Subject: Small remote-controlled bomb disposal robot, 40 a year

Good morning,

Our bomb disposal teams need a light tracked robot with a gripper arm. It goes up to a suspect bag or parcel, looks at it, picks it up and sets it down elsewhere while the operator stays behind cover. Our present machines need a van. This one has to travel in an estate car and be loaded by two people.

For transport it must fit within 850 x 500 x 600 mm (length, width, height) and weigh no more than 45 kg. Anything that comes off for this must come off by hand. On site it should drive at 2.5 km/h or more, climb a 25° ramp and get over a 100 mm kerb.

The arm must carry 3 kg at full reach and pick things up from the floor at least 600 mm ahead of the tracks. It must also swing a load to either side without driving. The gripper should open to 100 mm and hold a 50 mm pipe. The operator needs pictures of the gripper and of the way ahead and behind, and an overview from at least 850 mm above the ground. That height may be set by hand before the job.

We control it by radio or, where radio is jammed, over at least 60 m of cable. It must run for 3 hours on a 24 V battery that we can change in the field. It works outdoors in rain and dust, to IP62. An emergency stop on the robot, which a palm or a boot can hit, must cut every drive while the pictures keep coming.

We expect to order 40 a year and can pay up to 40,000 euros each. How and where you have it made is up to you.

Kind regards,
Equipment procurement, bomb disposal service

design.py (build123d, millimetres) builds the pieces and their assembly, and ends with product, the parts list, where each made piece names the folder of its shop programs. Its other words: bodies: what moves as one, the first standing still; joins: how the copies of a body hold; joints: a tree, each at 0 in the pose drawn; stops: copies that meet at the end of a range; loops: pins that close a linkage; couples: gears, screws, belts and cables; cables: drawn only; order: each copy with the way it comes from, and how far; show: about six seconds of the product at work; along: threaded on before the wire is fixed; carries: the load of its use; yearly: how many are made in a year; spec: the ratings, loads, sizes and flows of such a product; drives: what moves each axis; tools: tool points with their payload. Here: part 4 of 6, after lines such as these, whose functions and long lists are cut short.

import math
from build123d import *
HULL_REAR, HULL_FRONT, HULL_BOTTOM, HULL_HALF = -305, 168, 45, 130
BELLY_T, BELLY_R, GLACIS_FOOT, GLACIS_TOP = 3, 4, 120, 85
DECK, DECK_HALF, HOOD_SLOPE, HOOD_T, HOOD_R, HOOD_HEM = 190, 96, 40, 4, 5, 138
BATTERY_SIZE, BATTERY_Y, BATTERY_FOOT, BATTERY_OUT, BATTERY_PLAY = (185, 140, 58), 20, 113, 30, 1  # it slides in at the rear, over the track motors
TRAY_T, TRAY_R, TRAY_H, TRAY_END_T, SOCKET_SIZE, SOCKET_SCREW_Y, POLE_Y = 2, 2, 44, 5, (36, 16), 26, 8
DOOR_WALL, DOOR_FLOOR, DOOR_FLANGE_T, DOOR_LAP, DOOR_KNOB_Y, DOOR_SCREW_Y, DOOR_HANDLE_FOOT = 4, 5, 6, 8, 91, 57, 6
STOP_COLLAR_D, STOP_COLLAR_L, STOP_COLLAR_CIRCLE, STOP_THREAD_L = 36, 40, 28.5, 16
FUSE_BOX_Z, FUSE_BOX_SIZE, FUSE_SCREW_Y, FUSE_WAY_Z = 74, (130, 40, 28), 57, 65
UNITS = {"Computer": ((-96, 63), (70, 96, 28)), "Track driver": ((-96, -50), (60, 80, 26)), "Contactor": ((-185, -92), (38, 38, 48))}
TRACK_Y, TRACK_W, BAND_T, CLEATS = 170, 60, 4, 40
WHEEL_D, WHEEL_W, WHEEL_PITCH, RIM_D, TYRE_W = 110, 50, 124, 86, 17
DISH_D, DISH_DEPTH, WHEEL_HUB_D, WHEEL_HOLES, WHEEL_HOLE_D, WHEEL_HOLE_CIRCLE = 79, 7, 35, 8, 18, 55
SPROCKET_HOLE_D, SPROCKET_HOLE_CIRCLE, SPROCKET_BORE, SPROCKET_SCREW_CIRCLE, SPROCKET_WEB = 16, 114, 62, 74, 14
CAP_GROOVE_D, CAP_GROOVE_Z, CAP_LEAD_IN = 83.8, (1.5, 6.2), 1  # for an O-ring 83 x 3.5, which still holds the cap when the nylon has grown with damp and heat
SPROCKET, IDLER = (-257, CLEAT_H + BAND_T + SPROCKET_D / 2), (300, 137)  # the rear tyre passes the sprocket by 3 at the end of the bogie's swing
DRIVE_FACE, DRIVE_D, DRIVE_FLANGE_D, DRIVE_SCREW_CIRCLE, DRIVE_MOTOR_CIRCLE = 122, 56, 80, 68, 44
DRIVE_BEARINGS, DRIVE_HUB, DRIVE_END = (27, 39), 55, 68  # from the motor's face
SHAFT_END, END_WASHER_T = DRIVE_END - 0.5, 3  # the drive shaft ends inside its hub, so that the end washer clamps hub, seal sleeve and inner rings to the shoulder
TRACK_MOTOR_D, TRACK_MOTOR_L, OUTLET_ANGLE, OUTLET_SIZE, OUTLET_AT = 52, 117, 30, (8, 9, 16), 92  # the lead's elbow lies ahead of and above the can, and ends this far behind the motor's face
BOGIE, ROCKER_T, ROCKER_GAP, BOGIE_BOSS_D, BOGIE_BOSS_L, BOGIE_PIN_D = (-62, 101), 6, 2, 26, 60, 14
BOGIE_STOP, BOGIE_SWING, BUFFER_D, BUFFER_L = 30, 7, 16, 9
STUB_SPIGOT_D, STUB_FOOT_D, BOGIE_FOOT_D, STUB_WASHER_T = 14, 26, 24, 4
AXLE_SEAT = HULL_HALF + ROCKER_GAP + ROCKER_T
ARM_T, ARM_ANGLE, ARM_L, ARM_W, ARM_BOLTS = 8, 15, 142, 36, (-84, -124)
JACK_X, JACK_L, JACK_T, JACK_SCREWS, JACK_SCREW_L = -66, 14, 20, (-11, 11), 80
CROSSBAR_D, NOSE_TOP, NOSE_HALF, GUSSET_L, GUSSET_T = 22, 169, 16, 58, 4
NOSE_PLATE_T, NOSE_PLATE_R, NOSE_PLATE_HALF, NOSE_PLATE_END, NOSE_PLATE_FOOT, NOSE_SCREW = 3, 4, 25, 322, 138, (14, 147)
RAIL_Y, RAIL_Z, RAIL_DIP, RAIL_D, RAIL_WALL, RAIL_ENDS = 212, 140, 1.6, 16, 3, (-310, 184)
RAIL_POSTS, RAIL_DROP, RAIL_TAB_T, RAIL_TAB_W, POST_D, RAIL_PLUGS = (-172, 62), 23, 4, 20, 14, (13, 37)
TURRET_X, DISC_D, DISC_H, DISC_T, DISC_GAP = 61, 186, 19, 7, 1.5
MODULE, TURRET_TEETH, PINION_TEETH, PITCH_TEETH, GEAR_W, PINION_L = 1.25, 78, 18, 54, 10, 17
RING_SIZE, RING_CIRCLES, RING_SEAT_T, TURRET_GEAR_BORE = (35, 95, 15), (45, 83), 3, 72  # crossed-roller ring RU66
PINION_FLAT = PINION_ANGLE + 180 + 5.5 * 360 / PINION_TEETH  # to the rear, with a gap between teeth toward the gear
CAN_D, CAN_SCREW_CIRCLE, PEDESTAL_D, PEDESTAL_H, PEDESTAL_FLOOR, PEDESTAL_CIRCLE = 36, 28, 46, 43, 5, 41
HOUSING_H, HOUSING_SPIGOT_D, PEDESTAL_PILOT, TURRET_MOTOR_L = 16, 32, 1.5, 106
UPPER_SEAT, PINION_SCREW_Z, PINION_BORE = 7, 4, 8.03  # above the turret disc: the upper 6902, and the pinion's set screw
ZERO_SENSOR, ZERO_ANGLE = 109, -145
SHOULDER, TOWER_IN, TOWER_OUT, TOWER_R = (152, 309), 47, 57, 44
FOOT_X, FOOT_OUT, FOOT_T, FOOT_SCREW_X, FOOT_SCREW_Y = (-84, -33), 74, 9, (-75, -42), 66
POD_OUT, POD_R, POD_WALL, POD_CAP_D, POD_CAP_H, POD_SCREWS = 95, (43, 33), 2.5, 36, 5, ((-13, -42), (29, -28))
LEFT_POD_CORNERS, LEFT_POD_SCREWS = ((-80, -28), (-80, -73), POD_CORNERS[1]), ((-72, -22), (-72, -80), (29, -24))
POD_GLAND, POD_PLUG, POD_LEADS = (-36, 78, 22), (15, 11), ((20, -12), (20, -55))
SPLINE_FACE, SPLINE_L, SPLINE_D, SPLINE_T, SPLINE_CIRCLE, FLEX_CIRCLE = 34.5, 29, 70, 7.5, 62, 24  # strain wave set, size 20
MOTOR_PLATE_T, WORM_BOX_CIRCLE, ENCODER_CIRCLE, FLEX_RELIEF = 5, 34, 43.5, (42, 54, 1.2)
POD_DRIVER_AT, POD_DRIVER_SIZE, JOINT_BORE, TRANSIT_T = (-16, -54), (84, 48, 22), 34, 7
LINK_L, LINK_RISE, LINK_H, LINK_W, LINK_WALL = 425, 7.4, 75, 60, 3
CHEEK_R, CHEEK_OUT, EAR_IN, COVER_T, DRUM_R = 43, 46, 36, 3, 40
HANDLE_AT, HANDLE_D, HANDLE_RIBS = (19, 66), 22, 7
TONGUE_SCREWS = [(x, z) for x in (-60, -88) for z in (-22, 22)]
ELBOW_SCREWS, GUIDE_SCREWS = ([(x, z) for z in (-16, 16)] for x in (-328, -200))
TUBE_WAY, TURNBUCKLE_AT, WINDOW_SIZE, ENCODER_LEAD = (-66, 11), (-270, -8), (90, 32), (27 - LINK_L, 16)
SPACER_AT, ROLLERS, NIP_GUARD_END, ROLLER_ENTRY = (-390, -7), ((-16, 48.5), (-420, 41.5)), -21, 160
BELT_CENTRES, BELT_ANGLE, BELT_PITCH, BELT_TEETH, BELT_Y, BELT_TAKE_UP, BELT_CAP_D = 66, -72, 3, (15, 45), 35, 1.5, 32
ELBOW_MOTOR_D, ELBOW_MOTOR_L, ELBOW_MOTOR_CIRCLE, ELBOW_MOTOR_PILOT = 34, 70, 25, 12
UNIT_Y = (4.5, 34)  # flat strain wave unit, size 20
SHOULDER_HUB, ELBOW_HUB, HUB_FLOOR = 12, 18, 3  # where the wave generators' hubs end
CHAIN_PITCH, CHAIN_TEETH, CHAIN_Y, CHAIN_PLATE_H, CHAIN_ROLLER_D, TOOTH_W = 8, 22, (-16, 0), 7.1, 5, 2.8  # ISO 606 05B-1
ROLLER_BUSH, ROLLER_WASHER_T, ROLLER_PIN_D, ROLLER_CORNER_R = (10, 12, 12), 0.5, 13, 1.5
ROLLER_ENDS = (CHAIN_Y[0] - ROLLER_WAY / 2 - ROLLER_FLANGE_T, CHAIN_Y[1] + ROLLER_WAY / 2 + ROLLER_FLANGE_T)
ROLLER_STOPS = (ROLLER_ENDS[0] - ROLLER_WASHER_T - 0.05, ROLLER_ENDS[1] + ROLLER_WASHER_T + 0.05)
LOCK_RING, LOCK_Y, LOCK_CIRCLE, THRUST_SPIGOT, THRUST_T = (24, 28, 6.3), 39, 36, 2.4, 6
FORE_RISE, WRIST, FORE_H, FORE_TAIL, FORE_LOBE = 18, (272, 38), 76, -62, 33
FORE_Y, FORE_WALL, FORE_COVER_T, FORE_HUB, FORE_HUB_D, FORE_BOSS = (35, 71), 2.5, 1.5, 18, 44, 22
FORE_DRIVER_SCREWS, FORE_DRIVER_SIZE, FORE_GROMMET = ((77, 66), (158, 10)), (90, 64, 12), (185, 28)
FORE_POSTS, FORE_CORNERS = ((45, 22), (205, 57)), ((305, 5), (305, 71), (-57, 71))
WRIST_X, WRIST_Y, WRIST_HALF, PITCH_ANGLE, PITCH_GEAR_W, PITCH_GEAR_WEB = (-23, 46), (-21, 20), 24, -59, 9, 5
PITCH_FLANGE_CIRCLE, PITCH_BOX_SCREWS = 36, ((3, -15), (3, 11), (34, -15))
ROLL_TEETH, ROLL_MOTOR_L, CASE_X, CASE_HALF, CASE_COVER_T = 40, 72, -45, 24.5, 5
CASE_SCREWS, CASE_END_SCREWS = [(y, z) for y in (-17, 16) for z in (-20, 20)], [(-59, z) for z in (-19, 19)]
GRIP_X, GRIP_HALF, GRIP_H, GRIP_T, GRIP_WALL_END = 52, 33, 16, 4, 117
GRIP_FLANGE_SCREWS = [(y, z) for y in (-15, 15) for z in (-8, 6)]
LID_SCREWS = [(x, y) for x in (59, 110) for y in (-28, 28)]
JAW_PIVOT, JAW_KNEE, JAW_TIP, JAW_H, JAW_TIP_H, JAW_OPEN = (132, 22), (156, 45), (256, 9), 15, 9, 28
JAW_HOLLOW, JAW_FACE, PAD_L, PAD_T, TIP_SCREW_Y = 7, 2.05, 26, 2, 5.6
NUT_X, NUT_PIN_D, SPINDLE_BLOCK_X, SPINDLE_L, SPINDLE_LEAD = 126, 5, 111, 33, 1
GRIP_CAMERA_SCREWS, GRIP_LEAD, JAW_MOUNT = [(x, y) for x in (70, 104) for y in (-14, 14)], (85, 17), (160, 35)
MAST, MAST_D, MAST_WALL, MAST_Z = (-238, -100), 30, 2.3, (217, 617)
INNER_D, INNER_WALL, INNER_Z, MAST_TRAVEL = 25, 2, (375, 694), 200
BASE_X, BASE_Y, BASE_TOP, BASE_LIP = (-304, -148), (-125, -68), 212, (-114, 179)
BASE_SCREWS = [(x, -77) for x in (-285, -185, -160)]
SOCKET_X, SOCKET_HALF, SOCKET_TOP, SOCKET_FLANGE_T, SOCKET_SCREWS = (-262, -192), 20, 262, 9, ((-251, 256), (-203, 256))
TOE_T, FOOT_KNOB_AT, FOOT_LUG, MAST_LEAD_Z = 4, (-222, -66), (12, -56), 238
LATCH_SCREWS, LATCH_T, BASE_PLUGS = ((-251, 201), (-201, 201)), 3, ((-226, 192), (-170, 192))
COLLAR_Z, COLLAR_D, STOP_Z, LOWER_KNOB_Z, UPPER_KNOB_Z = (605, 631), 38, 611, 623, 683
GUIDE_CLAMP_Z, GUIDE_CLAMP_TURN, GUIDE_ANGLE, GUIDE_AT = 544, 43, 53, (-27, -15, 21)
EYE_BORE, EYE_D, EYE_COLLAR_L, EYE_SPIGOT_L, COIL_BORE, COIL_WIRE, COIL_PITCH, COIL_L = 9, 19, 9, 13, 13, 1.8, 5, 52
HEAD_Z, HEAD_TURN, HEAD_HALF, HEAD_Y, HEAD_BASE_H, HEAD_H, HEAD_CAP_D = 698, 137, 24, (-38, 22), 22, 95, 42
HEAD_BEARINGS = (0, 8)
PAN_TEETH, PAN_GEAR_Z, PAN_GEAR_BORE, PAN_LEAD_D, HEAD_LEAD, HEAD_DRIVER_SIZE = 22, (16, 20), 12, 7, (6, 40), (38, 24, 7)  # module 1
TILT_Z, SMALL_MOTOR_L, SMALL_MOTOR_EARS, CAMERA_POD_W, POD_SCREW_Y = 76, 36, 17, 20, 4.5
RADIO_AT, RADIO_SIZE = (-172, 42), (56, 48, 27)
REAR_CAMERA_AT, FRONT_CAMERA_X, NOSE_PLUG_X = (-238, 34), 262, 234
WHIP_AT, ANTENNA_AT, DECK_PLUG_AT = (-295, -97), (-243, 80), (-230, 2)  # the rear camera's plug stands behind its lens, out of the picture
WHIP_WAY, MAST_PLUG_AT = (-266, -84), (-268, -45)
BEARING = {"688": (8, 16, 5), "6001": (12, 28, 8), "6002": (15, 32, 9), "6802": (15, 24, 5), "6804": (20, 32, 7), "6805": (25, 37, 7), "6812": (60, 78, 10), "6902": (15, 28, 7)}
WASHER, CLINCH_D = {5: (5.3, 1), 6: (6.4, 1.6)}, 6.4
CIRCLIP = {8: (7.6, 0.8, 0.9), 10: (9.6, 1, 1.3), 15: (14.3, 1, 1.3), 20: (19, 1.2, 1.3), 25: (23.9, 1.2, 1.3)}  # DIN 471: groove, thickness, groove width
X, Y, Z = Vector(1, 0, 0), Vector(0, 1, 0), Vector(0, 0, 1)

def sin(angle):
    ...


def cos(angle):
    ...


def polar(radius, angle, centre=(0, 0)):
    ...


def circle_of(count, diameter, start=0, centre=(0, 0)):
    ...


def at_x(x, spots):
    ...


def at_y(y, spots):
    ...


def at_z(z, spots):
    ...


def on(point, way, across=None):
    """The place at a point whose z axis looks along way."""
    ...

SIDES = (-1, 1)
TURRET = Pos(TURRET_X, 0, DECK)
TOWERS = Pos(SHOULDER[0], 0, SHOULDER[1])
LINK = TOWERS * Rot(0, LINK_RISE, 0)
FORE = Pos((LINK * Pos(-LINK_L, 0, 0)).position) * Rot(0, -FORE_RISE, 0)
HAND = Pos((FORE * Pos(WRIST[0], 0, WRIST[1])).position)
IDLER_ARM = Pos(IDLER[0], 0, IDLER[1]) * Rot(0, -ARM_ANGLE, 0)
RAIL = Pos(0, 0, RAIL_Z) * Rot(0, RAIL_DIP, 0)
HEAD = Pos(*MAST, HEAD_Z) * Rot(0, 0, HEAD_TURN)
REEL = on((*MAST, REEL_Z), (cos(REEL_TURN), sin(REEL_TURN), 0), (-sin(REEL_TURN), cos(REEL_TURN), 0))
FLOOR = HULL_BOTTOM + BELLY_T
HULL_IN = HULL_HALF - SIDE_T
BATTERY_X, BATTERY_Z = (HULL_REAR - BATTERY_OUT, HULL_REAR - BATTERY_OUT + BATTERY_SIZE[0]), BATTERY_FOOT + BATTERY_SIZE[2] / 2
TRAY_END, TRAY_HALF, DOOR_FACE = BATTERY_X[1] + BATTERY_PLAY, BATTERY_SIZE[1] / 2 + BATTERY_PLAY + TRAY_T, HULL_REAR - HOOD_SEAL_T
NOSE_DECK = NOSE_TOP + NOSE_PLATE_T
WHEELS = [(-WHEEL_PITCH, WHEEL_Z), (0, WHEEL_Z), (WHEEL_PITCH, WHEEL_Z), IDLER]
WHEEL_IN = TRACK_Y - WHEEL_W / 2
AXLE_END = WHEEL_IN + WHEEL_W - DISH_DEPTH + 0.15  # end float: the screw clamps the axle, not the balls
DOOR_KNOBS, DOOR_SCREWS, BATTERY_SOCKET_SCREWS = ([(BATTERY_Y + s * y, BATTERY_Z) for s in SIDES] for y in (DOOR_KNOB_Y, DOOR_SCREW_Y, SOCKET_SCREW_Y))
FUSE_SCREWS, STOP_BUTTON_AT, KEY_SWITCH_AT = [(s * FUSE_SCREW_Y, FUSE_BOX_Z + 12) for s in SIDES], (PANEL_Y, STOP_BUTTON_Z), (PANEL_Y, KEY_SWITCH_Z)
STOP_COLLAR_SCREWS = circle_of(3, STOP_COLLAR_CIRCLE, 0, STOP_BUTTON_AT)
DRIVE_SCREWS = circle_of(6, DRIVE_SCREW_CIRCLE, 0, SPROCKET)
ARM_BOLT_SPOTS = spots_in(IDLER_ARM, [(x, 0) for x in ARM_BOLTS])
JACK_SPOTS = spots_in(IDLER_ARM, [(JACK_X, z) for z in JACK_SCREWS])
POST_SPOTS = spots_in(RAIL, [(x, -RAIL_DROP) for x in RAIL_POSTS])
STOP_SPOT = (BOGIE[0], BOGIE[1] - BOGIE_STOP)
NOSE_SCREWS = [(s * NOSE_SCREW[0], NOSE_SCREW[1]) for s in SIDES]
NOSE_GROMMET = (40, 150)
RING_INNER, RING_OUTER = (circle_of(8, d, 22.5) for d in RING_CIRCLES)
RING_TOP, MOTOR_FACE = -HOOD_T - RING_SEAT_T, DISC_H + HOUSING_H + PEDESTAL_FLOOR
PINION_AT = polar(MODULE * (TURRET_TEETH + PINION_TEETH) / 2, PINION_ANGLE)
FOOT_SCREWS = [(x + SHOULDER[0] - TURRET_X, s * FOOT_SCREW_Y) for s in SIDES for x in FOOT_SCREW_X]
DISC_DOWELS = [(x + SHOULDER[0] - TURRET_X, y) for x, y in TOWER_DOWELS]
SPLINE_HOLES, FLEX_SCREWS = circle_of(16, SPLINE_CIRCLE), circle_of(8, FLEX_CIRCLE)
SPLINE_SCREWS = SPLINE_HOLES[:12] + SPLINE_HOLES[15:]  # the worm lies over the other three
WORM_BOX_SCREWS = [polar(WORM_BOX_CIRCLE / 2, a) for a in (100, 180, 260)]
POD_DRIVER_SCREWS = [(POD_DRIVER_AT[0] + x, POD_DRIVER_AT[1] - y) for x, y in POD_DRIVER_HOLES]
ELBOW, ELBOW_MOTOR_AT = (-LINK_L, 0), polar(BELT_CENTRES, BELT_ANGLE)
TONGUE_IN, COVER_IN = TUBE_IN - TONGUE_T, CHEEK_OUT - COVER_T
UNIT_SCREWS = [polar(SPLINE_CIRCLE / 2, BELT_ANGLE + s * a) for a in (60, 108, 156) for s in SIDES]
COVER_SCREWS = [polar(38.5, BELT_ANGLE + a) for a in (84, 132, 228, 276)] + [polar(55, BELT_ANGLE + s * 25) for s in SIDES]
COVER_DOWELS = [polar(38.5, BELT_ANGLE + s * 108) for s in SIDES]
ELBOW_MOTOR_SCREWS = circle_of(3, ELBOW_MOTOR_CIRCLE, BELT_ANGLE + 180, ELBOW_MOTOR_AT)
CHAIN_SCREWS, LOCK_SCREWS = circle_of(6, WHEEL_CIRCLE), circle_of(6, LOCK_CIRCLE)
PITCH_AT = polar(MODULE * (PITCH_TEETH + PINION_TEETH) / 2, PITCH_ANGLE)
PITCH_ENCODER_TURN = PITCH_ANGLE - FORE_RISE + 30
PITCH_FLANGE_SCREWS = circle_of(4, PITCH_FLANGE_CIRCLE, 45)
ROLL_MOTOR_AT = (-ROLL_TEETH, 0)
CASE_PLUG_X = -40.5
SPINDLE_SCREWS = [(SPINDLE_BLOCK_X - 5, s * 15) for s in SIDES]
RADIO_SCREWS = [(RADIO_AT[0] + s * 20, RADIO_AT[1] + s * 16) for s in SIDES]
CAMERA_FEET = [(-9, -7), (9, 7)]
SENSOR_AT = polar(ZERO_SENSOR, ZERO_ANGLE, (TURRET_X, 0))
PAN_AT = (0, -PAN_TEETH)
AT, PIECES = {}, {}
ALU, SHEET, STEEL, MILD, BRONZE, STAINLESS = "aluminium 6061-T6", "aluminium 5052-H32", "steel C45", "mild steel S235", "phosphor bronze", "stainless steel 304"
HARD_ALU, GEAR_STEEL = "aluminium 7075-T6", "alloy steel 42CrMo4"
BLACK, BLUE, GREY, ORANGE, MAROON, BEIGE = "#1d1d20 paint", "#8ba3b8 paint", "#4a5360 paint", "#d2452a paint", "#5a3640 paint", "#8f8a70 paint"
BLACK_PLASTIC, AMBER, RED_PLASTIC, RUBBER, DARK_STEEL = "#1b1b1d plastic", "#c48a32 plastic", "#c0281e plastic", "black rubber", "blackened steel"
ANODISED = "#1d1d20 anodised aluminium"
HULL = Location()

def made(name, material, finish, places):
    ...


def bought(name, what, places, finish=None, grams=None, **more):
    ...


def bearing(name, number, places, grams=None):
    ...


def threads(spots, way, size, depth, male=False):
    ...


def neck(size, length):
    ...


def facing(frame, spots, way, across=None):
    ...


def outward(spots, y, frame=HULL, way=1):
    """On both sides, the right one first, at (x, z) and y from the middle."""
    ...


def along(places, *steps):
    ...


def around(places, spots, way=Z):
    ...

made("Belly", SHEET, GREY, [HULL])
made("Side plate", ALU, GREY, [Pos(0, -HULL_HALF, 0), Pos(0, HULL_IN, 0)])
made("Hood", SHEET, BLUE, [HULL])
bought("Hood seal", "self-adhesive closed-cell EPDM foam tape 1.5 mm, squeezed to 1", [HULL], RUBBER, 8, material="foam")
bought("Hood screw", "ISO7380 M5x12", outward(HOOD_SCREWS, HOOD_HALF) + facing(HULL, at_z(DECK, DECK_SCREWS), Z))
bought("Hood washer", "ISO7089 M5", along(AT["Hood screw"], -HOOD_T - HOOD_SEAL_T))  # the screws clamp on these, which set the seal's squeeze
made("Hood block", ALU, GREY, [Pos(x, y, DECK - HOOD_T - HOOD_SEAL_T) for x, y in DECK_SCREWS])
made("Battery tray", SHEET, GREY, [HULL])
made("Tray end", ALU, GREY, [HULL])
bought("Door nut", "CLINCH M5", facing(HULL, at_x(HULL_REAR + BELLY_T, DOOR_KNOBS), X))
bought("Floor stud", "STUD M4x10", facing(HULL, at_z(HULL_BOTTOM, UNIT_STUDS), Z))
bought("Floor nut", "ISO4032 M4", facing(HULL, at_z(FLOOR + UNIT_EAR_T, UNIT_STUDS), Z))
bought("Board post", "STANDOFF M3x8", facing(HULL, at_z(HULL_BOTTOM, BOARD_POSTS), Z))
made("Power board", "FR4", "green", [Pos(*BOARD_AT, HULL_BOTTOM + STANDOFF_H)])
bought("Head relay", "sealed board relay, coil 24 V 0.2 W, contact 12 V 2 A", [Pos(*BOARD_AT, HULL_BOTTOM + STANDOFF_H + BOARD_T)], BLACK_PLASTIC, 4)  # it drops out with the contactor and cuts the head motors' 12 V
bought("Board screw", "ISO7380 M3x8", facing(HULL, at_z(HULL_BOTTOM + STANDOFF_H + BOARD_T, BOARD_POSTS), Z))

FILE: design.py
bought("Battery", "LiFePO4 battery 25.6 V 11 Ah 40 A with protection board, thermistor and keyed blind-mate plug, through which it is also charged", [HULL], "#27508c plastic", 3000, threads=threads(at_x(BATTERY_X[0], DOOR_SCREWS), X, 5, 11))
bought("Battery socket", "keyed blind-mate panel socket 32 V 50 A", [HULL], BLACK_PLASTIC, 30)
bought("Battery socket screw", "ISO4762 M4x8", facing(HULL, at_x(TRAY_END + TRAY_END_T + 3, BATTERY_SOCKET_SCREWS), X))
made("Battery door", ALU, GREY, [HULL])
bought("Door seal", "self-adhesive closed-cell EPDM foam tape 1.5 mm, squeezed to 1", [HULL], RUBBER, 2, material="foam")
bought("Door washer", "ISO7089 M5", facing(HULL, at_x(DOOR_FACE, DOOR_KNOBS), X))
bought("Door handle", "bridge handle, 114 centres", [on((BATTERY_X[0] - DOOR_FLOOR, BATTERY_Y, BATTERY_Z), -X)], BLACK_PLASTIC, 35)
bought("Door screw", "ISO4762 M5x20", facing(HULL, at_x(BATTERY_X[0] - DOOR_FLOOR - DOOR_HANDLE_FOOT, DOOR_SCREWS), -X))
bought("Door knob", "star knob 25 with long neck and M5 stud", facing(HULL, at_x(DOOR_FACE - DOOR_FLANGE_T + 13, DOOR_KNOBS), -X), BLACK_PLASTIC, 22, threads=threads([(0, 0, 0)], Z, 5, 13, male=True))
bought("Computer", "embedded computer 12 V 12 W with four-channel video encoder, CAN, inclinometer, tether modem, the head motors' 12 V passed through, and keyed plugs", [Pos(*UNITS["Computer"][0], FLOOR)], "aluminium", 220)
bought("Track driver", "two-channel motor driver 24 V 2 x 15 A with brake outputs, CAN and keyed plugs", [Pos(*UNITS["Track driver"][0], FLOOR)], BLACK, 160)
bought("Contactor", "contactor 24 V 50 A, coil 2 W", [Pos(*UNITS["Contactor"][0], FLOOR)], BLACK_PLASTIC, 110)
bought("Fuse box", "sealed panel fuse box 32 V with gasket, lid and negative bus, separate ways with 40 A, 15 A and 5 A blade fuses", [on((HULL_REAR, 0, FUSE_BOX_Z), -X)], BLACK_PLASTIC, 150,
       threads=threads([(y, FUSE_BOX_Z - z, 0) for y, z in FUSE_SCREWS], Z, 4, 9))
bought("Fuse box screw", "ISO7380 M4x10", facing(HULL, at_x(HULL_REAR + BELLY_T, FUSE_SCREWS), X))
made("Stop collar", ALU, GREY, facing(HULL, at_x(HULL_REAR, [STOP_BUTTON_AT]), -X))
bought("Stop collar screw", "ISO7380 M3x10", facing(HULL, at_x(HULL_REAR + BELLY_T, STOP_COLLAR_SCREWS), X))
bought("Stop grommet", "sealing grommet 3.5 x 10", facing(HULL, at_x(HULL_REAR + BELLY_T, [STOP_BUTTON_AT]), X), RUBBER, 1, material="rubber EPDM")
bought("Stop button", "sealed emergency stop switch 22 mm, 24 V 3 A, latching", along(AT["Stop collar"], STOP_COLLAR_L), RED_PLASTIC, 40, threads=neck(22, 13))
bought("Key switch", "sealed key switch 22 mm, 24 V 10 A", facing(HULL, at_x(HULL_REAR, [KEY_SWITCH_AT]), -X), BLACK_PLASTIC, 60, threads=neck(22, 14))
bought("Panel nut", "lock nut M22 x 1.5", facing(HULL, at_x(HULL_REAR + BELLY_T, [KEY_SWITCH_AT]), X), "steel", 6, threads=threads([(0, 0, 0)], Z, 22, 3))

# Deck and nose
bought("Radio", "radio modem 12 V 5 W in a sealed case with base gasket", [Pos(*RADIO_AT, DECK)], BLACK, 110, threads=threads([(x - RADIO_AT[0], y - RADIO_AT[1], 0) for x, y in RADIO_SCREWS], Z, 3, 6))
bought("Radio screw", "ISO7380 M3x8", facing(HULL, at_z(DECK - HOOD_T, RADIO_SCREWS), -Z))
bought("Antenna", "rubber antenna 2.4 GHz with M12 foot", [Pos(*ANTENNA_AT, DECK)], BLACK_PLASTIC, 35, threads=neck(12, 10))
bought("Tool plug", "M12 panel socket with keyed plug and boot, 4 poles, 24 V 4 A", facing(TOWERS, at_y(POD_OUT, [POD_PLUG]), Y), "#8d8d88 steel", 35, threads=neck(12, 8))
bought("Deck plug", "sealed M12 panel socket with keyed plug, 12 poles", [Pos(*DECK_PLUG_AT, DECK), Pos(*MAST_PLUG_AT, DECK)], "chrome", 20, threads=neck(12, 8))
bought("Nose plug", "sealed M12 panel socket with short keyed plug, 4 poles", [Pos(NOSE_PLUG_X, 0, NOSE_DECK)], RED_PLASTIC, 12, threads=neck(12, 8))
bought("Zero sensor", "Hall sensor 5 V in a case with M12 neck", [Pos(*SENSOR_AT, DECK) * Rot(0, 0, ZERO_ANGLE)], BLACK_PLASTIC, 12, threads=neck(12, 10))
bought("Deck nut", "lock nut M12 x 1", facing(HULL, at_z(DECK - HOOD_T, [ANTENNA_AT, DECK_PLUG_AT, MAST_PLUG_AT, SENSOR_AT]), -Z) + [TOWERS * on((POD_PLUG[0], POD_OUT - POD_WALL, POD_PLUG[1]), -Y), on((NOSE_PLUG_X, 0, NOSE_TOP), -Z)], "steel", 3, threads=threads([(0, 0, 0)], Z, 12, 3))
bought("Whip grommet", "sealing grommet 2.5 x 8", [Pos(*WHIP_WAY, DECK)], RUBBER, 0.5, material="rubber EPDM")
made("Rear camera case", "PA12", BLACK_PLASTIC, [Pos(*REAR_CAMERA_AT, DECK) * Rot(0, 0, 180)])
bought("Rear camera screw", "TAPPING 2.9x6.5", around(AT["Rear camera case"], [(8, 15, 33)], Y))
made("Front camera case", "PA12", BLACK_PLASTIC, [Pos(FRONT_CAMERA_X, 0, NOSE_DECK)])
bought("Camera case screw", "TAPPING 2.9x13", around(AT["Rear camera case"], at_z(-HOOD_T, CAMERA_FEET), -Z) + around(AT["Front camera case"], at_z(-NOSE_PLATE_T, CAMERA_FEET), -Z))
made("Nose plate", SHEET, BLACK, [HULL])
bought("Nose screw", "ISO7380 M5x12", facing(HULL, at_x(HULL_FRONT + NOSE_PLATE_T, NOSE_SCREWS), X))
bought("Nose nut", "ISO4032 M5", facing(HULL, at_x(HULL_FRONT - BELLY_T, NOSE_SCREWS), -X))
bought("Nose grommet", "sealing grommet 4 x 10", [on((HULL_FRONT, *NOSE_GROMMET), X)], RUBBER, 1, material="rubber EPDM")
made("Crossbar", ALU, BLUE, [on((IDLER[0], 0, IDLER[1]), Y)])
made("Nose block", ALU, BLUE, [Pos(IDLER[0], 0, IDLER[1])])
made("Gusset", ALU, BLUE, [Pos(IDLER[0], s * NOSE_HALF, IDLER[1] + CROSSBAR_D / 2) * Rot(0, 0, 90 - 90 * s) for s in SIDES])
bought("Nose knob", "star knob 46 with M6 stud", [Pos(IDLER[0] + 3, 0, NOSE_DECK - 13)], RED_PLASTIC, 25, threads=threads([(0, 0, 0)], Z, 6, 13, male=True))

# Running gear
made("Idler arm", ALU, BLACK, [IDLER_ARM * Pos(0, y, 0) for y in (-HULL_HALF - ARM_T, HULL_HALF)])
bought("Arm washer", "ISO7089 M6", outward(ARM_BOLT_SPOTS, HULL_HALF + ARM_T))
bought("Arm bolt", "ISO4017 M6x16", along(AT["Arm washer"], 1.6))
made("Jack block", ALU, BLACK, [IDLER_ARM * Pos(JACK_X, s * (HULL_IN - JACK_T / 2), 0) for s in SIDES])
bought("Jack block screw", "ISO4762 M5x25", outward(JACK_SPOTS, HULL_IN - JACK_T, way=-1))
bought("Jack screw", "ISO4017 M6x80", around(AT["Jack block"], [(-CROSSBAR_D / 2 - JACK_SCREW_L - JACK_X, 0, 0)], -X))
bought("Jack nut", "ISO4032 M6", around(AT["Jack block"], [(-JACK_L / 2, 0, 0)], -X))
made("Rocker", MILD, DARK_STEEL, [Pos(BOGIE[0], y, BOGIE[1]) for y in (-AXLE_SEAT, AXLE_SEAT - ROCKER_T)])
made("Bogie boss", MILD, DARK_STEEL, outward([BOGIE], HULL_HALF + ROCKER_GAP))
made("Bogie pin", BRONZE, "bronze", outward([BOGIE], HULL_HALF))
DRIVES = outward([SPROCKET], DRIVE_FACE)
made("End washer", STAINLESS, "#a89468 steel", along(AT["Bogie pin"], ROCKER_GAP + BOGIE_BOSS_L + 0.2) + along(DRIVES, DRIVE_END + 0.1))
bought("Bogie screw", "ISO4762 M6x16", along(AT["End washer"][:2], END_WASHER_T))
bought("Bogie buffer", "rubber buffer bush 8 x 16 x 9 with steel sleeve", outward([STOP_SPOT], HULL_HALF), RUBBER, 4, material="rubber NR")
bought("Bogie stop", "ISO7380 M8x16", along(AT["Bogie buffer"], BUFFER_L))
made("Wheel", ALU, "#5f5538 paint", outward(WHEELS, WHEEL_IN))
made("Tyre", "rubber NR", RUBBER, along(AT["Wheel"], 0, WHEEL_W - TYRE_W))
bearing("Wheel bearing", "6001", along(AT["Wheel"], DISH_DEPTH, WHEEL_W - DISH_DEPTH - BEARING["6001"][2]))
made("Axle", STEEL, "zinc steel", outward(WHEELS[:2] + WHEELS[3:], WHEEL_IN + DISH_DEPTH))
made("Long axle", STEEL, "zinc steel", outward(WHEELS[2:3], WHEEL_IN + DISH_DEPTH))
bought("Stub washer", "heavy washer DIN 7349 8.4 x 21 x 4", outward([WHEELS[2], BOGIE], HULL_IN, way=-1), "zinc steel", 9)
bought("Stub screw", "ISO4762 M8x20", along(AT["Stub washer"], STUB_WASHER_T))
made("Hub cap", ALU, MAROON, outward(WHEELS, AXLE_END))
bought("Axle screw", "ISO4762 M6x60", outward(WHEELS[:2], AXLE_END + 4))
bought("Long axle screw", "ISO4762 M6x16", outward(WHEELS[2:3], AXLE_END + 4))
bought("Idler screw", "ISO4762 M6x75", outward(WHEELS[3:], AXLE_END + 4))
made("Track", "rubber NR", "#94703c plastic", [Pos(0, s * TRACK_Y, 0) for s in SIDES])
bought("Track cords", "endless aramid cord fabric 56 x 1, rubber-dipped, 25 kN", AT["Track"], "#b89a40 plastic", 95, material="fabric")
made("Drive housing", ALU, BLACK, [DRIVES[0] * Rot(0, 0, 2 * OUTLET_ANGLE), DRIVES[1]])  # the right one is turned by one screw, so that both leads lie alike
bearing("Drive bearing", "6002", along(DRIVES, *DRIVE_BEARINGS))
bought("Drive spacer", "support washer DIN 988 15 x 21 x 1.5", along(DRIVES, *(DRIVE_BEARINGS[1] - t for t in (3, 1.5))), "steel", 2)
made("Drive shaft", STEEL, DARK_STEEL, DRIVES)
made("Seal sleeve", STAINLESS, "steel", DRIVES)
bought("Shaft seal", "shaft seal 20 x 32 x 5 NBR", along(DRIVES, DRIVE_HUB - 6), RUBBER, 5, material="rubber NBR")
TRACK_MOTOR = "planetary gear motor 24 V 120 W 36:1 with brake, encoder and a lead with keyed plug"
bought("Track motor", TRACK_MOTOR, AT["Drive housing"], ORANGE, 1050, threads=threads(at_z(0, circle_of(4, DRIVE_MOTOR_CIRCLE, 45)), -Z, 4, 8))
bought("Track motor shaft", TRACK_MOTOR, DRIVES, "steel", 30)
bought("Track motor screw", "ISO4762 M4x50", around(AT["Drive housing"], at_z(DRIVE_HUB - 11, circle_of(4, DRIVE_MOTOR_CIRCLE, 45))))
bought("Drive screw", "ISO4762 M5x12", outward(DRIVE_SCREWS, HULL_HALF + 6))
bought("Drive key", "parallel key DIN 6885 A 5 x 5 x 12", DRIVES, "steel", 2)
made("Sprocket hub", STEEL, BLACK, DRIVES)
made("Sprocket", "PA6", AMBER, outward([SPROCKET], TRACK_Y))
made("Sprocket back", "PA6", AMBER, outward([SPROCKET], TRACK_Y, way=-1))
bought("Sprocket screw", "ISO4762 M5x35", outward(circle_of(6, SPROCKET_SCREW_CIRCLE, 0, SPROCKET), TRACK_Y - SPROCKET_WEB, way=-1))
bought("Hub screw", "ISO7380 M6x12", along(AT["End washer"][2:], END_WASHER_T))
made("Sprocket cap", ALU, MAROON, along(DRIVES, DRIVE_END + 0.1))
bought("Cap ring", "ORING 83x3.5", along(AT["Sprocket cap"], sum(CAP_GROOVE_Z) / 2))
made("Rail", ALU, BLUE, [RAIL * Pos(0, s * RAIL_Y, 0) for s in SIDES])
made("Rail tab", ALU, BLUE, [rail * Pos(x, 0, -RAIL_DROP) for rail in AT["Rail"] for x in RAIL_POSTS])

made("Rail post", ALU, BLUE, outward(POST_SPOTS, HULL_HALF))
bought("Rail washer", "ISO7089 M6", outward(POST_SPOTS, RAIL_Y + RAIL_TAB_T / 2), "zinc steel")
bought("Rail screw", "ISO4762 M6x100", along(AT["Rail washer"], WASHER[6][1]), "zinc steel")
made("Rear plug", "PA6", AMBER, around(AT["Rail"], [(RAIL_ENDS[0], 0, 0)], -X))
made("Front plug", "PA6", AMBER, around(AT["Rail"], [(RAIL_ENDS[1], 0, 0)], X))

# Turret
RING = "crossed roller bearing RU66, 35 x 95 x 15, sealed"
bought("Turret ring outer", RING, along([TURRET], RING_TOP - RING_SIZE[2]), "steel", 430)
bought("Turret ring inner", RING, AT["Turret ring outer"], "steel", 190, threads=threads(at_z(0, RING_INNER), Z, 4, RING_SIZE[2]))
made("Turret gear", GEAR_STEEL, DARK_STEEL, [TURRET])
made("Ring seat", ALU, ANODISED, [TURRET])
bought("Ring screw", "ISO4762 M4x30", around(AT["Turret ring outer"], at_z(0, RING_OUTER), -Z))
made("Turret hub", ALU, BLACK, [TURRET])
made("Turret disc", ALU, BLACK, [TURRET])
bought("Turret seal", "NBR lip seal strip 3 x 2, joined to a ring and squeezed to 1.5", [TURRET], RUBBER, 5, material="rubber NBR")
bought("Turret bung", "split rubber cable bung 24, for cables of 7 and 4", along([TURRET], DISC_H), RUBBER, 7, material="rubber EPDM")
bought("Disc screw", "ISO4762 M4x35", facing(TURRET, at_z(DISC_H, RING_INNER), Z))
bought("Zero magnet", "MAGNET 6x2", facing(TURRET, [(*polar(DISC_D / 2 - 2, ZERO_ANGLE), 8)], (*polar(1, ZERO_ANGLE), 0), Z))
made("Pinion housing", ALU, BLACK, [TURRET * Pos(*PINION_AT, DISC_H)])
bearing("Pinion bearing", "6902", along(AT["Pinion housing"], -DISC_T, UPPER_SEAT))
made("Pedestal", ALU, BLACK, along(AT["Pinion housing"], HOUSING_H))
bought("Pedestal screw", "ISO10642 M3x30", around(AT["Pinion housing"], at_z(-DISC_T, circle_of(4, PEDESTAL_CIRCLE, 45)), -Z))
TURRET_MOTOR = "sealed planetary gear motor 24 V 30 W 231:1, brushless, with spring brake and multi-turn absolute encoder"
ROLL_MOTOR = "sealed planetary gear motor 24 V 15 W 246:1, flat brushless, with spring brake and absolute output encoder"
CAN_THREADS = threads(at_z(0, circle_of(4, CAN_SCREW_CIRCLE)), -Z, 3, 8)
bought("Turret motor", TURRET_MOTOR, around(AT["Pedestal"], [(0, 0, PEDESTAL_FLOOR)], -Z), ORANGE, 450, threads=CAN_THREADS)
PINION_WAY = (*polar(1, PINION_FLAT), 0)
PITCH_WAY = (cos(PITCH_ANGLE + 180 - 180 / PINION_TEETH), 0, sin(PITCH_ANGLE + 180 - 180 / PINION_TEETH))
bought("Turret motor shaft", TURRET_MOTOR, facing(TURRET, [(*PINION_AT, MOTOR_FACE)], -Z, PINION_WAY), "steel", 12)
made("Turret pinion", GEAR_STEEL, DARK_STEEL, facing(TURRET, [(*PINION_AT, 1)], Z, PINION_WAY))
bought("Pinion clip", "circlip DIN 471 15", along(AT["Pinion housing"], UPPER_SEAT + BEARING["6902"][2]), DARK_STEEL, 0.7, flexible=True, material="spring steel")
bought("Turret pinion screw", "ISO4026 M4x4", around(AT["Pinion housing"], [(*polar(7, PINION_FLAT), PINION_SCREW_Z)], PINION_WAY))
bought("Housing plug", "push-in rubber cap 5", around(AT["Pinion housing"], [(*polar(PEDESTAL_D / 2, PINION_FLAT), PINION_SCREW_Z)], PINION_WAY), RUBBER, 0.2, material="rubber EPDM")
made("Pinion", GEAR_STEEL, DARK_STEEL, facing(HAND, at_y(FORE_Y[0] - 0.5, [PITCH_AT]), -Y, PITCH_WAY))

# Shoulder
made("Right tower", ALU, BLACK, [TOWERS])
made("Left tower", ALU, BLACK, [TOWERS])
bought("Right tower screw", "ISO4762 M6x16", facing(TURRET, at_z(DISC_H + FOOT_T, FOOT_SCREWS[:2]), Z))
bought("Left tower screw", "ISO7380 M6x16", facing(TURRET, at_z(DISC_H + FOOT_T, FOOT_SCREWS[2:]), Z))
bought("Right tower dowel", "ISO2338 4x12", facing(TURRET, at_z(DISC_H - DISC_T, DISC_DOWELS[:2]), Z))
bought("Left tower dowel", "ISO2338 4x16", facing(TURRET, at_z(DISC_H - DISC_T, DISC_DOWELS[2:]), Z))
bearing("Shoulder bearing", "6812", facing(TOWERS, [(0, -CHEEK_OUT, 0)], Y), 52)
SPLINE_SET, SPLINE = "strain wave reducer set, size 20, 100:1, with Oldham hub", on((0, -SPLINE_FACE, 0), -Y)
bought("Flexspline", SPLINE_SET, [LINK * SPLINE], "steel", 50)
bought("Circular spline", SPLINE_SET, [TOWERS * SPLINE], "steel", 100)
bought("Wave generator", SPLINE_SET, [TOWERS * SPLINE], "steel", 100)
bought("Flexspline screw", "ISO4762 M5x10", around(AT["Flexspline"], at_z(3, FLEX_SCREWS)))
made("Motor plate", ALU, BLACK, along(AT["Circular spline"], SPLINE_L))
bought("Spline screw", "ISO10642 M3x18", around(AT["Motor plate"], at_z(MOTOR_PLATE_T, SPLINE_SCREWS)))
SHOULDER_MOTOR = "sealed worm gear motor 24 V 40 W 20:1, flat brushless, with spring brake and encoder"
bought("Shoulder motor", SHOULDER_MOTOR, along(AT["Motor plate"], MOTOR_PLATE_T), BLACK, 330)
bought("Shoulder motor shaft", SHOULDER_MOTOR, around(AT["Shoulder motor"], [(0, 0, 0)], -Z), "steel", 12, threads=threads([(0, 0, 19)], -Z, 4, 9))
bought("Shoulder motor screw", "ISO4762 M4x20", around(AT["Shoulder motor"], at_z(15, WORM_BOX_SCREWS)))
made("Right pod", "PA12", BLACK_PLASTIC, [TOWERS])
made("Left pod", "PA12", BLACK_PLASTIC, [TOWERS])
bought("Pod screw", "ISO4762 M3x40", facing(TOWERS, at_y(-TOWER_OUT - 32, POD_SCREWS), -Y) + facing(TOWERS, at_y(TOWER_OUT + 32, LEFT_POD_SCREWS), Y))
bought("Gland", "push-in cable gland 8", facing(TOWERS, [(POD_GLAND[0], -POD_GLAND[1], POD_GLAND[2])], -X) + facing(HEAD, [(-18, HEAD_Y[1] + 1 + CAMERA_POD_W / 2, TILT_Z - 30)], -X), "chrome", 5)
JOINT_DRIVER = "sealed three-channel motor driver 24 V 3 x 5 A with brake outputs, encoder inputs, outlets fused at 7.5 A and 3 A, CAN, 12 V and video passed through, and keyed plugs"
bought("Pod driver", JOINT_DRIVER, facing(TOWERS, at_y(TOWER_OUT, [POD_DRIVER_AT]), Y), BLACK, 130)
bought("Pod driver screw", "ISO4762 M3x25", facing(TOWERS, at_y(TOWER_OUT + POD_DRIVER_SIZE[2] - 4, POD_DRIVER_SCREWS), Y))
bought("Cable transit", "split rubber cable transit 46 x 23, seven ways", [TOWERS], RUBBER, 8, material="rubber EPDM")
bought("Pod grommet", "sealing grommet 3.5 x 6", facing(TOWERS, at_y(POD_OUT, POD_LEADS), Y) + facing(HEAD, at_x(HEAD_HALF, [HEAD_LEAD]), X), RUBBER, 0.3, material="rubber EPDM")

# Lower link
LINK_AXIS, ELBOW_AXIS = LINK * on((0, 0, 0), Y), LINK * on((-LINK_L, 0, 0), Y)
made("Right cheek", ALU, BLACK, [LINK])
made("Left cheek", ALU, BLACK, [LINK])
made("Belt cover", ALU, BLACK, [LINK])
bought("Belt cover screw", "ISO10642 M3x8", facing(LINK, at_y(CHEEK_OUT, COVER_SCREWS), Y))
bought("Cover dowel", "ISO2338 4x8", facing(LINK, at_y(CHEEK_OUT - 8, COVER_DOWELS), Y))
bought("Belt cap", "push-in rubber cap 32", facing(LINK, at_y(CHEEK_OUT, [ELBOW_MOTOR_AT]), Y), RUBBER, 3, material="rubber EPDM")
made("Drum guard", "PA12", BLACK_PLASTIC, [LINK])
made("Handle", ALU, BLACK, facing(LINK, at_y(0, [HANDLE_AT]), Y))
bought("Right handle screw", "ISO10642 M6x20", facing(LINK, at_y(-CHEEK_OUT, [HANDLE_AT]), -Y), "#b9a874 steel")
bought("Left handle screw", "ISO7380 M6x20", facing(LINK, at_y(COVER_IN, [HANDLE_AT]), Y))
made("Shoulder roller pin", GEAR_STEEL, DARK_STEEL, facing(LINK, at_y(0, ROLLERS[:1]), Y))
made("Elbow roller pin", GEAR_STEEL, DARK_STEEL, facing(LINK, at_y(0, ROLLERS[1:]), Y))
made("Chain roller", GEAR_STEEL, DARK_STEEL, AT["Shoulder roller pin"] + AT["Elbow roller pin"])
bought("Roller bush", "wrapped PTFE-lined bush ISO 3547, 10 x 12 x 12", along(AT["Chain roller"], ROLLER_ENDS[0], ROLLER_ENDS[1] - ROLLER_BUSH[2]), "steel", 3)
bought("Roller washer", "shim washer DIN 988 10 x 16 x 0.5", along(AT["Chain roller"], ROLLER_STOPS[0], ROLLER_STOPS[1] - ROLLER_WASHER_T), "steel", 0.5)
bought("Roller clip", "circlip DIN 471 10", along(AT["Chain roller"], ROLLER_STOPS[0] - CIRCLIP[10][1]), DARK_STEEL, 0.3, flexible=True, material="spring steel")
bought("Right roller screw", "ISO10642 M4x16", facing(LINK, at_y(-CHEEK_OUT, ROLLERS[:1]), -Y))
bought("Left roller screw", "ISO7380 M4x16", facing(LINK, at_y(COVER_IN, ROLLERS[:1]), Y))
bought("Elbow roller screw", "ISO7380 M4x12", outward(ROLLERS[1:], LINK_W / 2, LINK))
ELBOW_UNIT = "strain wave reducer unit, flat size 20, 100:1, with sealed crossed roller bearing and Oldham hub"
bought("Elbow unit case", ELBOW_UNIT, [LINK_AXIS], "aluminium", 260, threads=threads(at_z(UNIT_Y[1], [(x, -z) for x, z in UNIT_SCREWS]), -Z, 3, 8))
bought("Elbow unit output", ELBOW_UNIT, [LINK_AXIS], "steel", 170, threads=threads(at_z(UNIT_Y[0], CHAIN_SCREWS), Z, 4, 10))
bought("Elbow wave generator", ELBOW_UNIT, [LINK_AXIS], "steel", 70)
bought("Unit screw", "ISO4762 M3x12", facing(LINK, at_y(COVER_IN - 3.5, UNIT_SCREWS), Y))
made("Input shaft", STEEL, DARK_STEEL, [LINK_AXIS])
bought("Generator screw", "ISO7380 M4x10", around(AT["Wave generator"], [(0, 0, SHOULDER_HUB)], -Z) + around([LINK_AXIS], [(0, 0, ELBOW_HUB)], -Z))
bearing("Input bearing", "688", along([LINK_AXIS], COVER_IN + 1, 52))
bought("Input spacer", "spacer ring 8 x 10.5 x 3", along([LINK_AXIS], COVER_IN + 6), "steel", 1)
bought("Input clip", "circlip DIN 471 8", along([LINK_AXIS], 57), DARK_STEEL, 0.2, flexible=True, material="spring steel")
ELBOW_MOTOR = "sealed planetary gear motor 24 V 40 W 4:1, flat brushless, with spring brake and encoder"  # gear 22 long, motor 22, brake 14, encoder 8
bought("Elbow motor", ELBOW_MOTOR, facing(LINK, at_y(LINK_W / 2, [ELBOW_MOTOR_AT]), Y, (-cos(BELT_ANGLE), 0, -sin(BELT_ANGLE))), ORANGE, 270, threads=threads(at_z(0, circle_of(3, ELBOW_MOTOR_CIRCLE)), -Z, 3, 8))
bought("Elbow motor shaft", ELBOW_MOTOR, AT["Elbow motor"], "steel", 5)
bought("Elbow motor screw", "ISO7380 M3x10", facing(LINK, at_y(UNIT_Y[1], ELBOW_MOTOR_SCREWS), Y))
bought("Small pulley", "toothed pulley 15-3M-06 with two flanges", along(AT["Elbow motor"], BELT_Y - LINK_W / 2), "aluminium", 3)
bought("Large pulley", "toothed pulley 45-3M-06", along([LINK_AXIS], BELT_Y), "aluminium", 24)
bought("Belt", "toothed belt 225-3M-06", [LINK], RUBBER, 3, material="rubber CR")
made("Chain wheel", STEEL, DARK_STEEL, [LINK_AXIS, ELBOW_AXIS])
bought("Chain wheel screw", "ISO4762 M4x30", around(AT["Chain wheel"], at_z(CHAIN_Y[0] - TOOTH_W / 2, CHAIN_SCREWS), -Z))
bought("Chain", "roller chain 05B-1, yellow zinc, closed by a turnbuckle with lock nuts", [LINK * Pos(0, y, 0) for y in CHAIN_Y], "#c2a668 brass", 190)
made("Link tube", ALU, BLACK, [LINK])
LIQUID_SHIM = "metal-filled epoxy resin liquid shim, 0.1 to 0.7 thick"
bought("Shoulder shim", LIQUID_SHIM + ", at the shoulder", [LINK * Rot(180, 0, 0), LINK], "#77787a plastic", 3, material="epoxy resin")
bought("Right elbow shim", LIQUID_SHIM + ", at the elbow's right", [LINK], "#77787a plastic", 3, material="epoxy resin")
bought("Left elbow shim", LIQUID_SHIM + ", at the elbow's left", [LINK], "#77787a plastic", 3, material="epoxy resin")
bought("Tongue screw", "ISO7380 M5x8", outward(TONGUE_SCREWS, LINK_W / 2, LINK))
bought("Tube grommet", "split rubber strain relief grommet 18, for cables of 5.5 and 2.5", facing(LINK, at_z(-LINK_H / 2, [TUBE_WAY]), -Z), RUBBER, 3, material="rubber EPDM")
bought("Tube plug", "oval blind rubber grommet 90 x 32", facing(LINK, at_z(-LINK_H / 2, [TURNBUCKLE_AT]), -Z), RUBBER, 9, material="rubber EPDM")
made("Chain guide", "PA12", BLACK_PLASTIC, [LINK])
bought("Guide screw", "TAPPING 2.9x13", facing(LINK, at_y(-LINK_W / 2, GUIDE_SCREWS), -Y))
made("Right elbow cheek", ALU, BEIGE, [LINK])
bought("Lead grommet", "rubber grommet 4 x 7", facing(LINK, at_y(-LINK_W / 2, [ENCODER_LEAD]), -Y), RUBBER, 0.5, material="rubber EPDM")
made("Left elbow cheek", ALU, BEIGE, [LINK])
bought("Elbow screw", "ISO7380 M4x8", outward(ELBOW_SCREWS, LINK_W / 2, LINK))
made("Elbow spacer", STEEL, DARK_STEEL, facing(LINK, at_y(0, [SPACER_AT]), Y))
bought("Spacer screw", "ISO4762 M5x16", facing(LINK, at_y(-LINK_W / 2, [SPACER_AT]), -Y))
bought("Left spacer screw", "ISO7380 M5x16", facing(LINK, at_y(LINK_W / 2, [SPACER_AT]), Y))  # the forearm passes its head by 2.2
made("Elbow shaft", HARD_ALU, ANODISED, [ELBOW_AXIS])
made("Cable drum", "PA12", BLACK_PLASTIC, [LINK * Pos(-LINK_L, 0, 0)])
bought("Elbow bung", "split rubber cable bung 15, for a cable of 5.5", along([ELBOW_AXIS], FORE_Y[0] + FORE_HUB + 6), RUBBER, 2, material="rubber EPDM")
bought("Locking ring", "slit conical locking ring pair 24 x 28 x 6.3", along([ELBOW_AXIS], LOCK_Y, LOCK_Y + LOCK_RING[2]), "steel", 8)
made("Thrust ring", GEAR_STEEL, DARK_STEEL, facing(FORE, [(0, LOCK_Y + 2 * LOCK_RING[2], 0)], Y))
bought("Thrust screw", "ISO4762 M4x16", around(AT["Thrust ring"], at_z(THRUST_SPIGOT + THRUST_T, LOCK_SCREWS)))
PITCH_AXIS = HAND * on((0, 0, 0), Y)
bearing("Joint bearing", "6805", along([LINK_AXIS], TOWER_IN) + along([ELBOW_AXIS], -TONGUE_IN - 7, TONGUE_IN) + along([PITCH_AXIS], FORE_Y[0], FORE_Y[0] + FORE_BOSS - 7))
bought("Joint clip", "circlip DIN 471 25", along([PITCH_AXIS], FORE_Y[0] + FORE_BOSS), DARK_STEEL, 2, flexible=True, material="spring steel")
ENCODER = "potted absolute magnetic ring encoder 5 V, 17 bit, bore 25"
bought("Encoder head", ENCODER, facing(TOWERS, [(0, TOWER_OUT, 0)], Y) + facing(LINK, [(-LINK_L, -LINK_W / 2, 0)], -Y, Z) + facing(FORE, at_y(FORE_Y[0] + FORE_BOSS, [WRIST]), Y, (cos(PITCH_ENCODER_TURN), 0, sin(PITCH_ENCODER_TURN))), BLACK_PLASTIC, 12)
bought("Encoder ring", ENCODER, along([LINK_AXIS], TOWER_OUT - 0.5) + along([ELBOW_AXIS], -34.5) + along([PITCH_AXIS], FORE_Y[0] + FORE_BOSS + 2), "steel", 10)
bought("Encoder screw", "ISO4762 M3x8", around(AT["Encoder head"], at_z(3, circle_of(2, ENCODER_CIRCLE))))

# Forearm and wrist
made("Forearm", ALU, BLACK, [FORE])
bought("Forearm grommet", "rubber grommet 7 x 10", facing(FORE, at_y(FORE_Y[0], [FORE_GROMMET]), -Y), RUBBER, 1, material="rubber EPDM")
made("Forearm cover", SHEET, BLACK, [FORE * Pos(0, FORE_Y[1], 0)])
bought("Forearm screw", "ISO7380 M3x8", facing(FORE, at_y(FORE_Y[1] + FORE_COVER_T, FORE_POSTS + FORE_CORNERS), Y))
FORE_DRIVER = [sum(v) / 2 for v in zip(*FORE_DRIVER_SCREWS)]
FORE_DRIVER_HOLES = [(x - FORE_DRIVER[0], FORE_DRIVER[1] - z) for x, z in FORE_DRIVER_SCREWS]
bought("Forearm driver", "potted three-channel motor driver 24 V 3 x 2.5 A with brake output, CAN, video and lamp ports on 12 V, and sealed keyed plugs", facing(FORE, at_y(FORE_Y[0] + FORE_WALL, [FORE_DRIVER]), Y), BLACK, 70, threads=threads(at_z(0, FORE_DRIVER_HOLES), Z, 3, 7))
bought("Forearm driver screw", "ISO7380 M3x8", facing(FORE, at_y(FORE_Y[0], FORE_DRIVER_SCREWS), -Y))
made("Pitch gear", GEAR_STEEL, DARK_STEEL, facing(HAND, [(0, FORE_Y[0], 0)], -Y, (cos(PITCH_ANGLE), 0, sin(PITCH_ANGLE))))
bought("Pitch gear screw", "ISO10642 M3x12", around(AT["Pitch gear"], at_z(PITCH_GEAR_WEB, circle_of(6, ENCODER_CIRCLE))))
made("Pitch shaft", HARD_ALU, ANODISED, [PITCH_AXIS])
bought("Pitch shaft screw", "ISO10642 M3x12", facing(HAND, at_y(WRIST_Y[1] + 5, PITCH_FLANGE_SCREWS), Y))
made("Wrist body", ALU, BLACK, [HAND])
PITCH_MOTOR = "sealed worm gear motor 24 V 15 W 400:1, self-locking, with encoder"
bought("Pitch gearbox", PITCH_MOTOR, [HAND], BLACK, 130)
bought("Pitch motor", PITCH_MOTOR, [HAND], ORANGE, 110)

bought("Pitch filler", PITCH_MOTOR, facing(HAND, [(WRIST_X[1], -12, -44)], X), "chrome", 1.5)
bought("Pitch motor shaft", PITCH_MOTOR, facing(HAND, at_y(17, [PITCH_AT]), Y, PITCH_WAY), "steel", 10)
bought("Pitch motor screw", "ISO4762 M4x30", facing(HAND, at_z(-WRIST_HALF - 24, PITCH_BOX_SCREWS), -Z))
ROLL_AXIS = HAND * on((0, 0, 0), X)
made("Gear case", ALU, BLACK, [HAND])
made("Case cover", ALU, "#77787a paint", [HAND * Pos(CASE_X, 0, 0)])
bought("Case screw", "ISO4762 M3x35", facing(HAND, at_x(CASE_X - CASE_COVER_T, CASE_SCREWS), -X))
bought("Case end screw", "ISO4762 M3x12", facing(HAND, at_x(CASE_X - CASE_COVER_T, CASE_END_SCREWS), -X))
bought("Case plug", "push-in rubber cap 5", facing(HAND, [(CASE_PLUG_X, ROLL_MOTOR_AT[0] - CASE_HALF, 0)], -Y), "#b8b8b8 plastic", 0.2, material="rubber EPDM")
bought("Roll motor", ROLL_MOTOR, facing(HAND, at_x(WRIST_X[0], [ROLL_MOTOR_AT]), -X, -Y), ORANGE, 260, threads=CAN_THREADS)
bought("Roll motor shaft", ROLL_MOTOR, AT["Roll motor"], "steel", 12)
bought("Can screw", "ISO10642 M3x10", around(AT["Turret motor"] + AT["Roll motor"], at_z(5, circle_of(4, CAN_SCREW_CIRCLE))))
made("Roll pinion", GEAR_STEEL, DARK_STEEL, along(AT["Roll motor"], 6))
bought("Pinion screw", "ISO4026 M4x5", around(AT["Pinion"], [(8, 0, (GEAR_W + PINION_L) / 2)], X) + around(AT["Roll pinion"], [(8, 0, 11.5)], X))
made("Roll shaft", HARD_ALU, ANODISED, [ROLL_AXIS])
bearing("Roll bearing", "6804", along([ROLL_AXIS], WRIST_X[0], WRIST_X[1] - 7))
made("Roll gear", GEAR_STEEL, DARK_STEEL, [ROLL_AXIS * Pos(0, 0, -37) * Rot(0, 0, 180 / ROLL_TEETH)])
bought("Roll clip", "circlip DIN 471 20", along([ROLL_AXIS], -38.2) + along([REEL], 70), DARK_STEEL, 1.5, flexible=True, material="spring steel")
SLIP_RING = "capsule slip ring 12.4 mm, 12 ways, 2 A"
bought("Slip ring", SLIP_RING, along([ROLL_AXIS], -57) + along([REEL], 66), BLACK_PLASTIC, 5)
bought("Slip ring rotor", SLIP_RING, AT["Slip ring"], BLACK_PLASTIC, 3)
bought("Rotor sleeve", "soft silicone tube 8 x 12.5, 6 long", along(AT["Slip ring"], 20), "#d8d8d0 plastic", 0.5, material="silicone")  # it turns the rotor and takes up what lies off centre

# Gripper
made("Gripper body", ALU, BLACK, [HAND])
bought("Gripper bush", "rubber cable bush 8 x 12.5", along([ROLL_AXIS], GRIP_X - 10), RUBBER, 0.2, material="rubber EPDM")
made("Gripper lid", ALU, BLACK, [HAND])
bought("Lid bush", "rubber cable bush 4.5 x 6", facing(HAND, at_z(GRIP_H - GRIP_T, [GRIP_LEAD]), Z), RUBBER, 0.1, material="rubber EPDM")
bought("Gripper screw", "ISO10642 M3x12", facing(HAND, at_x(GRIP_X - 4.5, GRIP_FLANGE_SCREWS), -X))
bought("Lid screw", "ISO4762 M3x30", facing(HAND, at_z(2 - GRIP_H, LID_SCREWS), -Z))
SPINDLE_MOTOR = "sealed lead screw gear motor 24 V 15 W short-time 53:1, flat brushless with Hall sensors, thrust bearing and M6 spindle"
bought("Jaw motor", SPINDLE_MOTOR, [HAND], ORANGE, 110)
bought("Jaw spindle", SPINDLE_MOTOR, along([ROLL_AXIS], SPINDLE_BLOCK_X), "steel", 10, threads=threads([(0, 0, 2)], Z, 6, SPINDLE_L - 2, male=True))
bought("Jaw motor screw", "ISO4762 M3x20", facing(HAND, at_z(16 + GRIP_T - GRIP_H, SPINDLE_SCREWS), Z))
made("Jaw nut", BRONZE, "bronze", [HAND * Pos(NUT_X, 0, 0)])
made("Jaw", ALU, ORANGE, [HAND * Pos(JAW_PIVOT[0], s * JAW_PIVOT[1], 0) * Rot(90 - 90 * s, 0, 0) for s in SIDES])
made("Jaw tip", "PA12", BLACK_PLASTIC, AT["Jaw"])
made("Jaw pad", "rubber NR", RUBBER, AT["Jaw"])
bought("Tip screw", "ISO4762 M3x8", around(AT["Jaw"], [(JAW_TIP[0] - JAW_PIVOT[0] + 2, TIP_SCREW_Y - JAW_PIVOT[1], 0)], X), DARK_STEEL)
bought("Jaw screw", "ISO4762 M4x8", around(AT["Jaw"], [(JAW_MOUNT[0] - JAW_PIVOT[0], JAW_MOUNT[1] - JAW_PIVOT[1], JAW_H)]), DARK_STEEL)
bought("Jaw pin", "steel pin 6 x 32 with a head, knurled under it", facing(HAND, [(JAW_PIVOT[0], s * JAW_PIVOT[1], -GRIP_H) for s in SIDES], Z), "steel", 7)
made("Gripper camera case", "PA12", BLACK_PLASTIC, [HAND])
bought("Camera foot screw", "ISO10642 M3x8", facing(HAND, at_z(GRIP_H - GRIP_T, GRIP_CAMERA_SCREWS), -Z))

# Mast, head and reel
MAST_AXIS = Pos(*MAST, 0)
made("Mast base", ALU, BLACK, [HULL])
bought("Base screw", "ISO4762 M6x20", facing(HULL, at_z(DECK - HOOD_T, BASE_SCREWS), -Z))
made("Mast socket", ALU, BLACK, [HULL])
bought("Socket screw", "ISO7380 M3x5", facing(HULL, at_y(MAST[1] - SOCKET_HALF, SOCKET_SCREWS), -Y))
bought("Foot knob", "star knob 21 with M6 stud", [Pos(*FOOT_KNOB_AT, BASE_TOP - 12)], BLACK_PLASTIC, 12, threads=threads([(0, 0, 0)], Z, 6, 12 + SOCKET_FLANGE_T, male=True))
made("Mast latch", STAINLESS, "steel", [Pos(0, BASE_Y[0] - LATCH_T, 0)])
bought("Latch screw", "ISO7380 M5x10", facing(HULL, at_y(BASE_Y[0] - LATCH_T, LATCH_SCREWS), -Y))
bought("Base plug", "push-in rubber cap 10", facing(HULL, at_y(BASE_Y[0], BASE_PLUGS), -Y), RUBBER, 3, material="rubber EPDM")
WHIP = "whip antenna 433 MHz with M8 foot"
bought("Whip foot", WHIP, [Pos(*WHIP_AT, BASE_TOP)], "chrome", 25, threads=neck(8, 12))
bought("Whip", WHIP, along(AT["Whip foot"], 36), BLACK_PLASTIC, 8)
made("Mast tube", ALU, BLACK, [MAST_AXIS])
bought("Mast set screw", "ISO4026 M5x6", facing(HULL, [(MAST[0], MAST[1] + MAST_D / 2 + 6, z) for z in (228, 252)], Y) + facing(REEL, [(0, s * 9, -MAST_D / 2 - 6) for s in SIDES], -Z))
made("Mast slider", ALU, ANODISED, [MAST_AXIS])
made("Mast collar", ALU, "#38363c paint", [MAST_AXIS])
bought("Mast stop", "ISO7380 M4x8", facing(MAST_AXIS, [(0, COLLAR_D / 2, STOP_Z)], Y))
bought("Mast knob", "star knob 21 with M5 stud", facing(MAST_AXIS, [(0, -INNER_D / 2, LOWER_KNOB_Z)], -Y) + facing(MAST_AXIS, [(0, INNER_D / 2 - 8, UPPER_KNOB_Z)], Y), RED_PLASTIC, 7, threads=threads([(0, 0, 0)], Z, 5, 8, male=True))
bought("Guide clamp", "stainless pipe clamp 30 with an angled weld stud", [Pos(*MAST, GUIDE_CLAMP_Z) * Rot(0, 0, GUIDE_CLAMP_TURN)], "chrome", 60, material=STAINLESS)
made("Guide eye", STAINLESS, "steel", facing(AT["Guide clamp"][0], [GUIDE_AT], (-cos(GUIDE_ANGLE), 0, sin(GUIDE_ANGLE)), Y))
bought("Cable guide", "coiled stainless wire cable guide 17 x 52", along(AT["Guide eye"], (EYE_COLLAR_L + COIL_WIRE) / 2), "chrome", 10, material=STAINLESS)
made("Guide tip", "acetal (POM)", "white plastic", along(AT["Cable guide"], COIL_L + COIL_WIRE / 2))
made("Head pivot", ALU, BLACK, [Pos(*MAST, HEAD_Z)])
made("Head base", ALU, "#38363c paint", [HEAD])
bearing("Head bearing", "6802", along([HEAD], *HEAD_BEARINGS))
bought("Head clip", "circlip DIN 471 15", along([HEAD], HEAD_BEARINGS[1] + BEARING["6802"][2]), DARK_STEEL, 0.7, flexible=True, material="spring steel")
SMALL_MOTOR = "sealed spur gear motor 12 V 2 W 500:1 with absolute output encoder"
bought("Head motor", SMALL_MOTOR, facing(HEAD, [(*PAN_AT, HEAD_BASE_H)], -Z) + facing(HEAD, [(0, HEAD_Y[1] - 2.5, TILT_Z)], Y), "steel", 70, threads=threads([(s * SMALL_MOTOR_EARS, 0, 0) for s in SIDES], -Z, 3, 4))
PAN_TURN = HEAD_TURN + 180 / PAN_TEETH  # in the head's frame, so that the teeth mesh
bought("Pan shaft", SMALL_MOTOR, facing(HEAD, [(*PAN_AT, HEAD_BASE_H)], -Z, (*polar(1, PAN_TURN), 0)), "steel", 3)
made("Pan gear", BRONZE, "bronze", along(AT["Head pivot"], PAN_GEAR_Z[0]))
made("Pan pinion", BRONZE, "bronze", [HEAD * Pos(*PAN_AT, PAN_GEAR_Z[0]) * Rot(0, 0, PAN_TURN)])
bought("Tilt shaft", SMALL_MOTOR, AT["Head motor"][1:], "steel", 4)
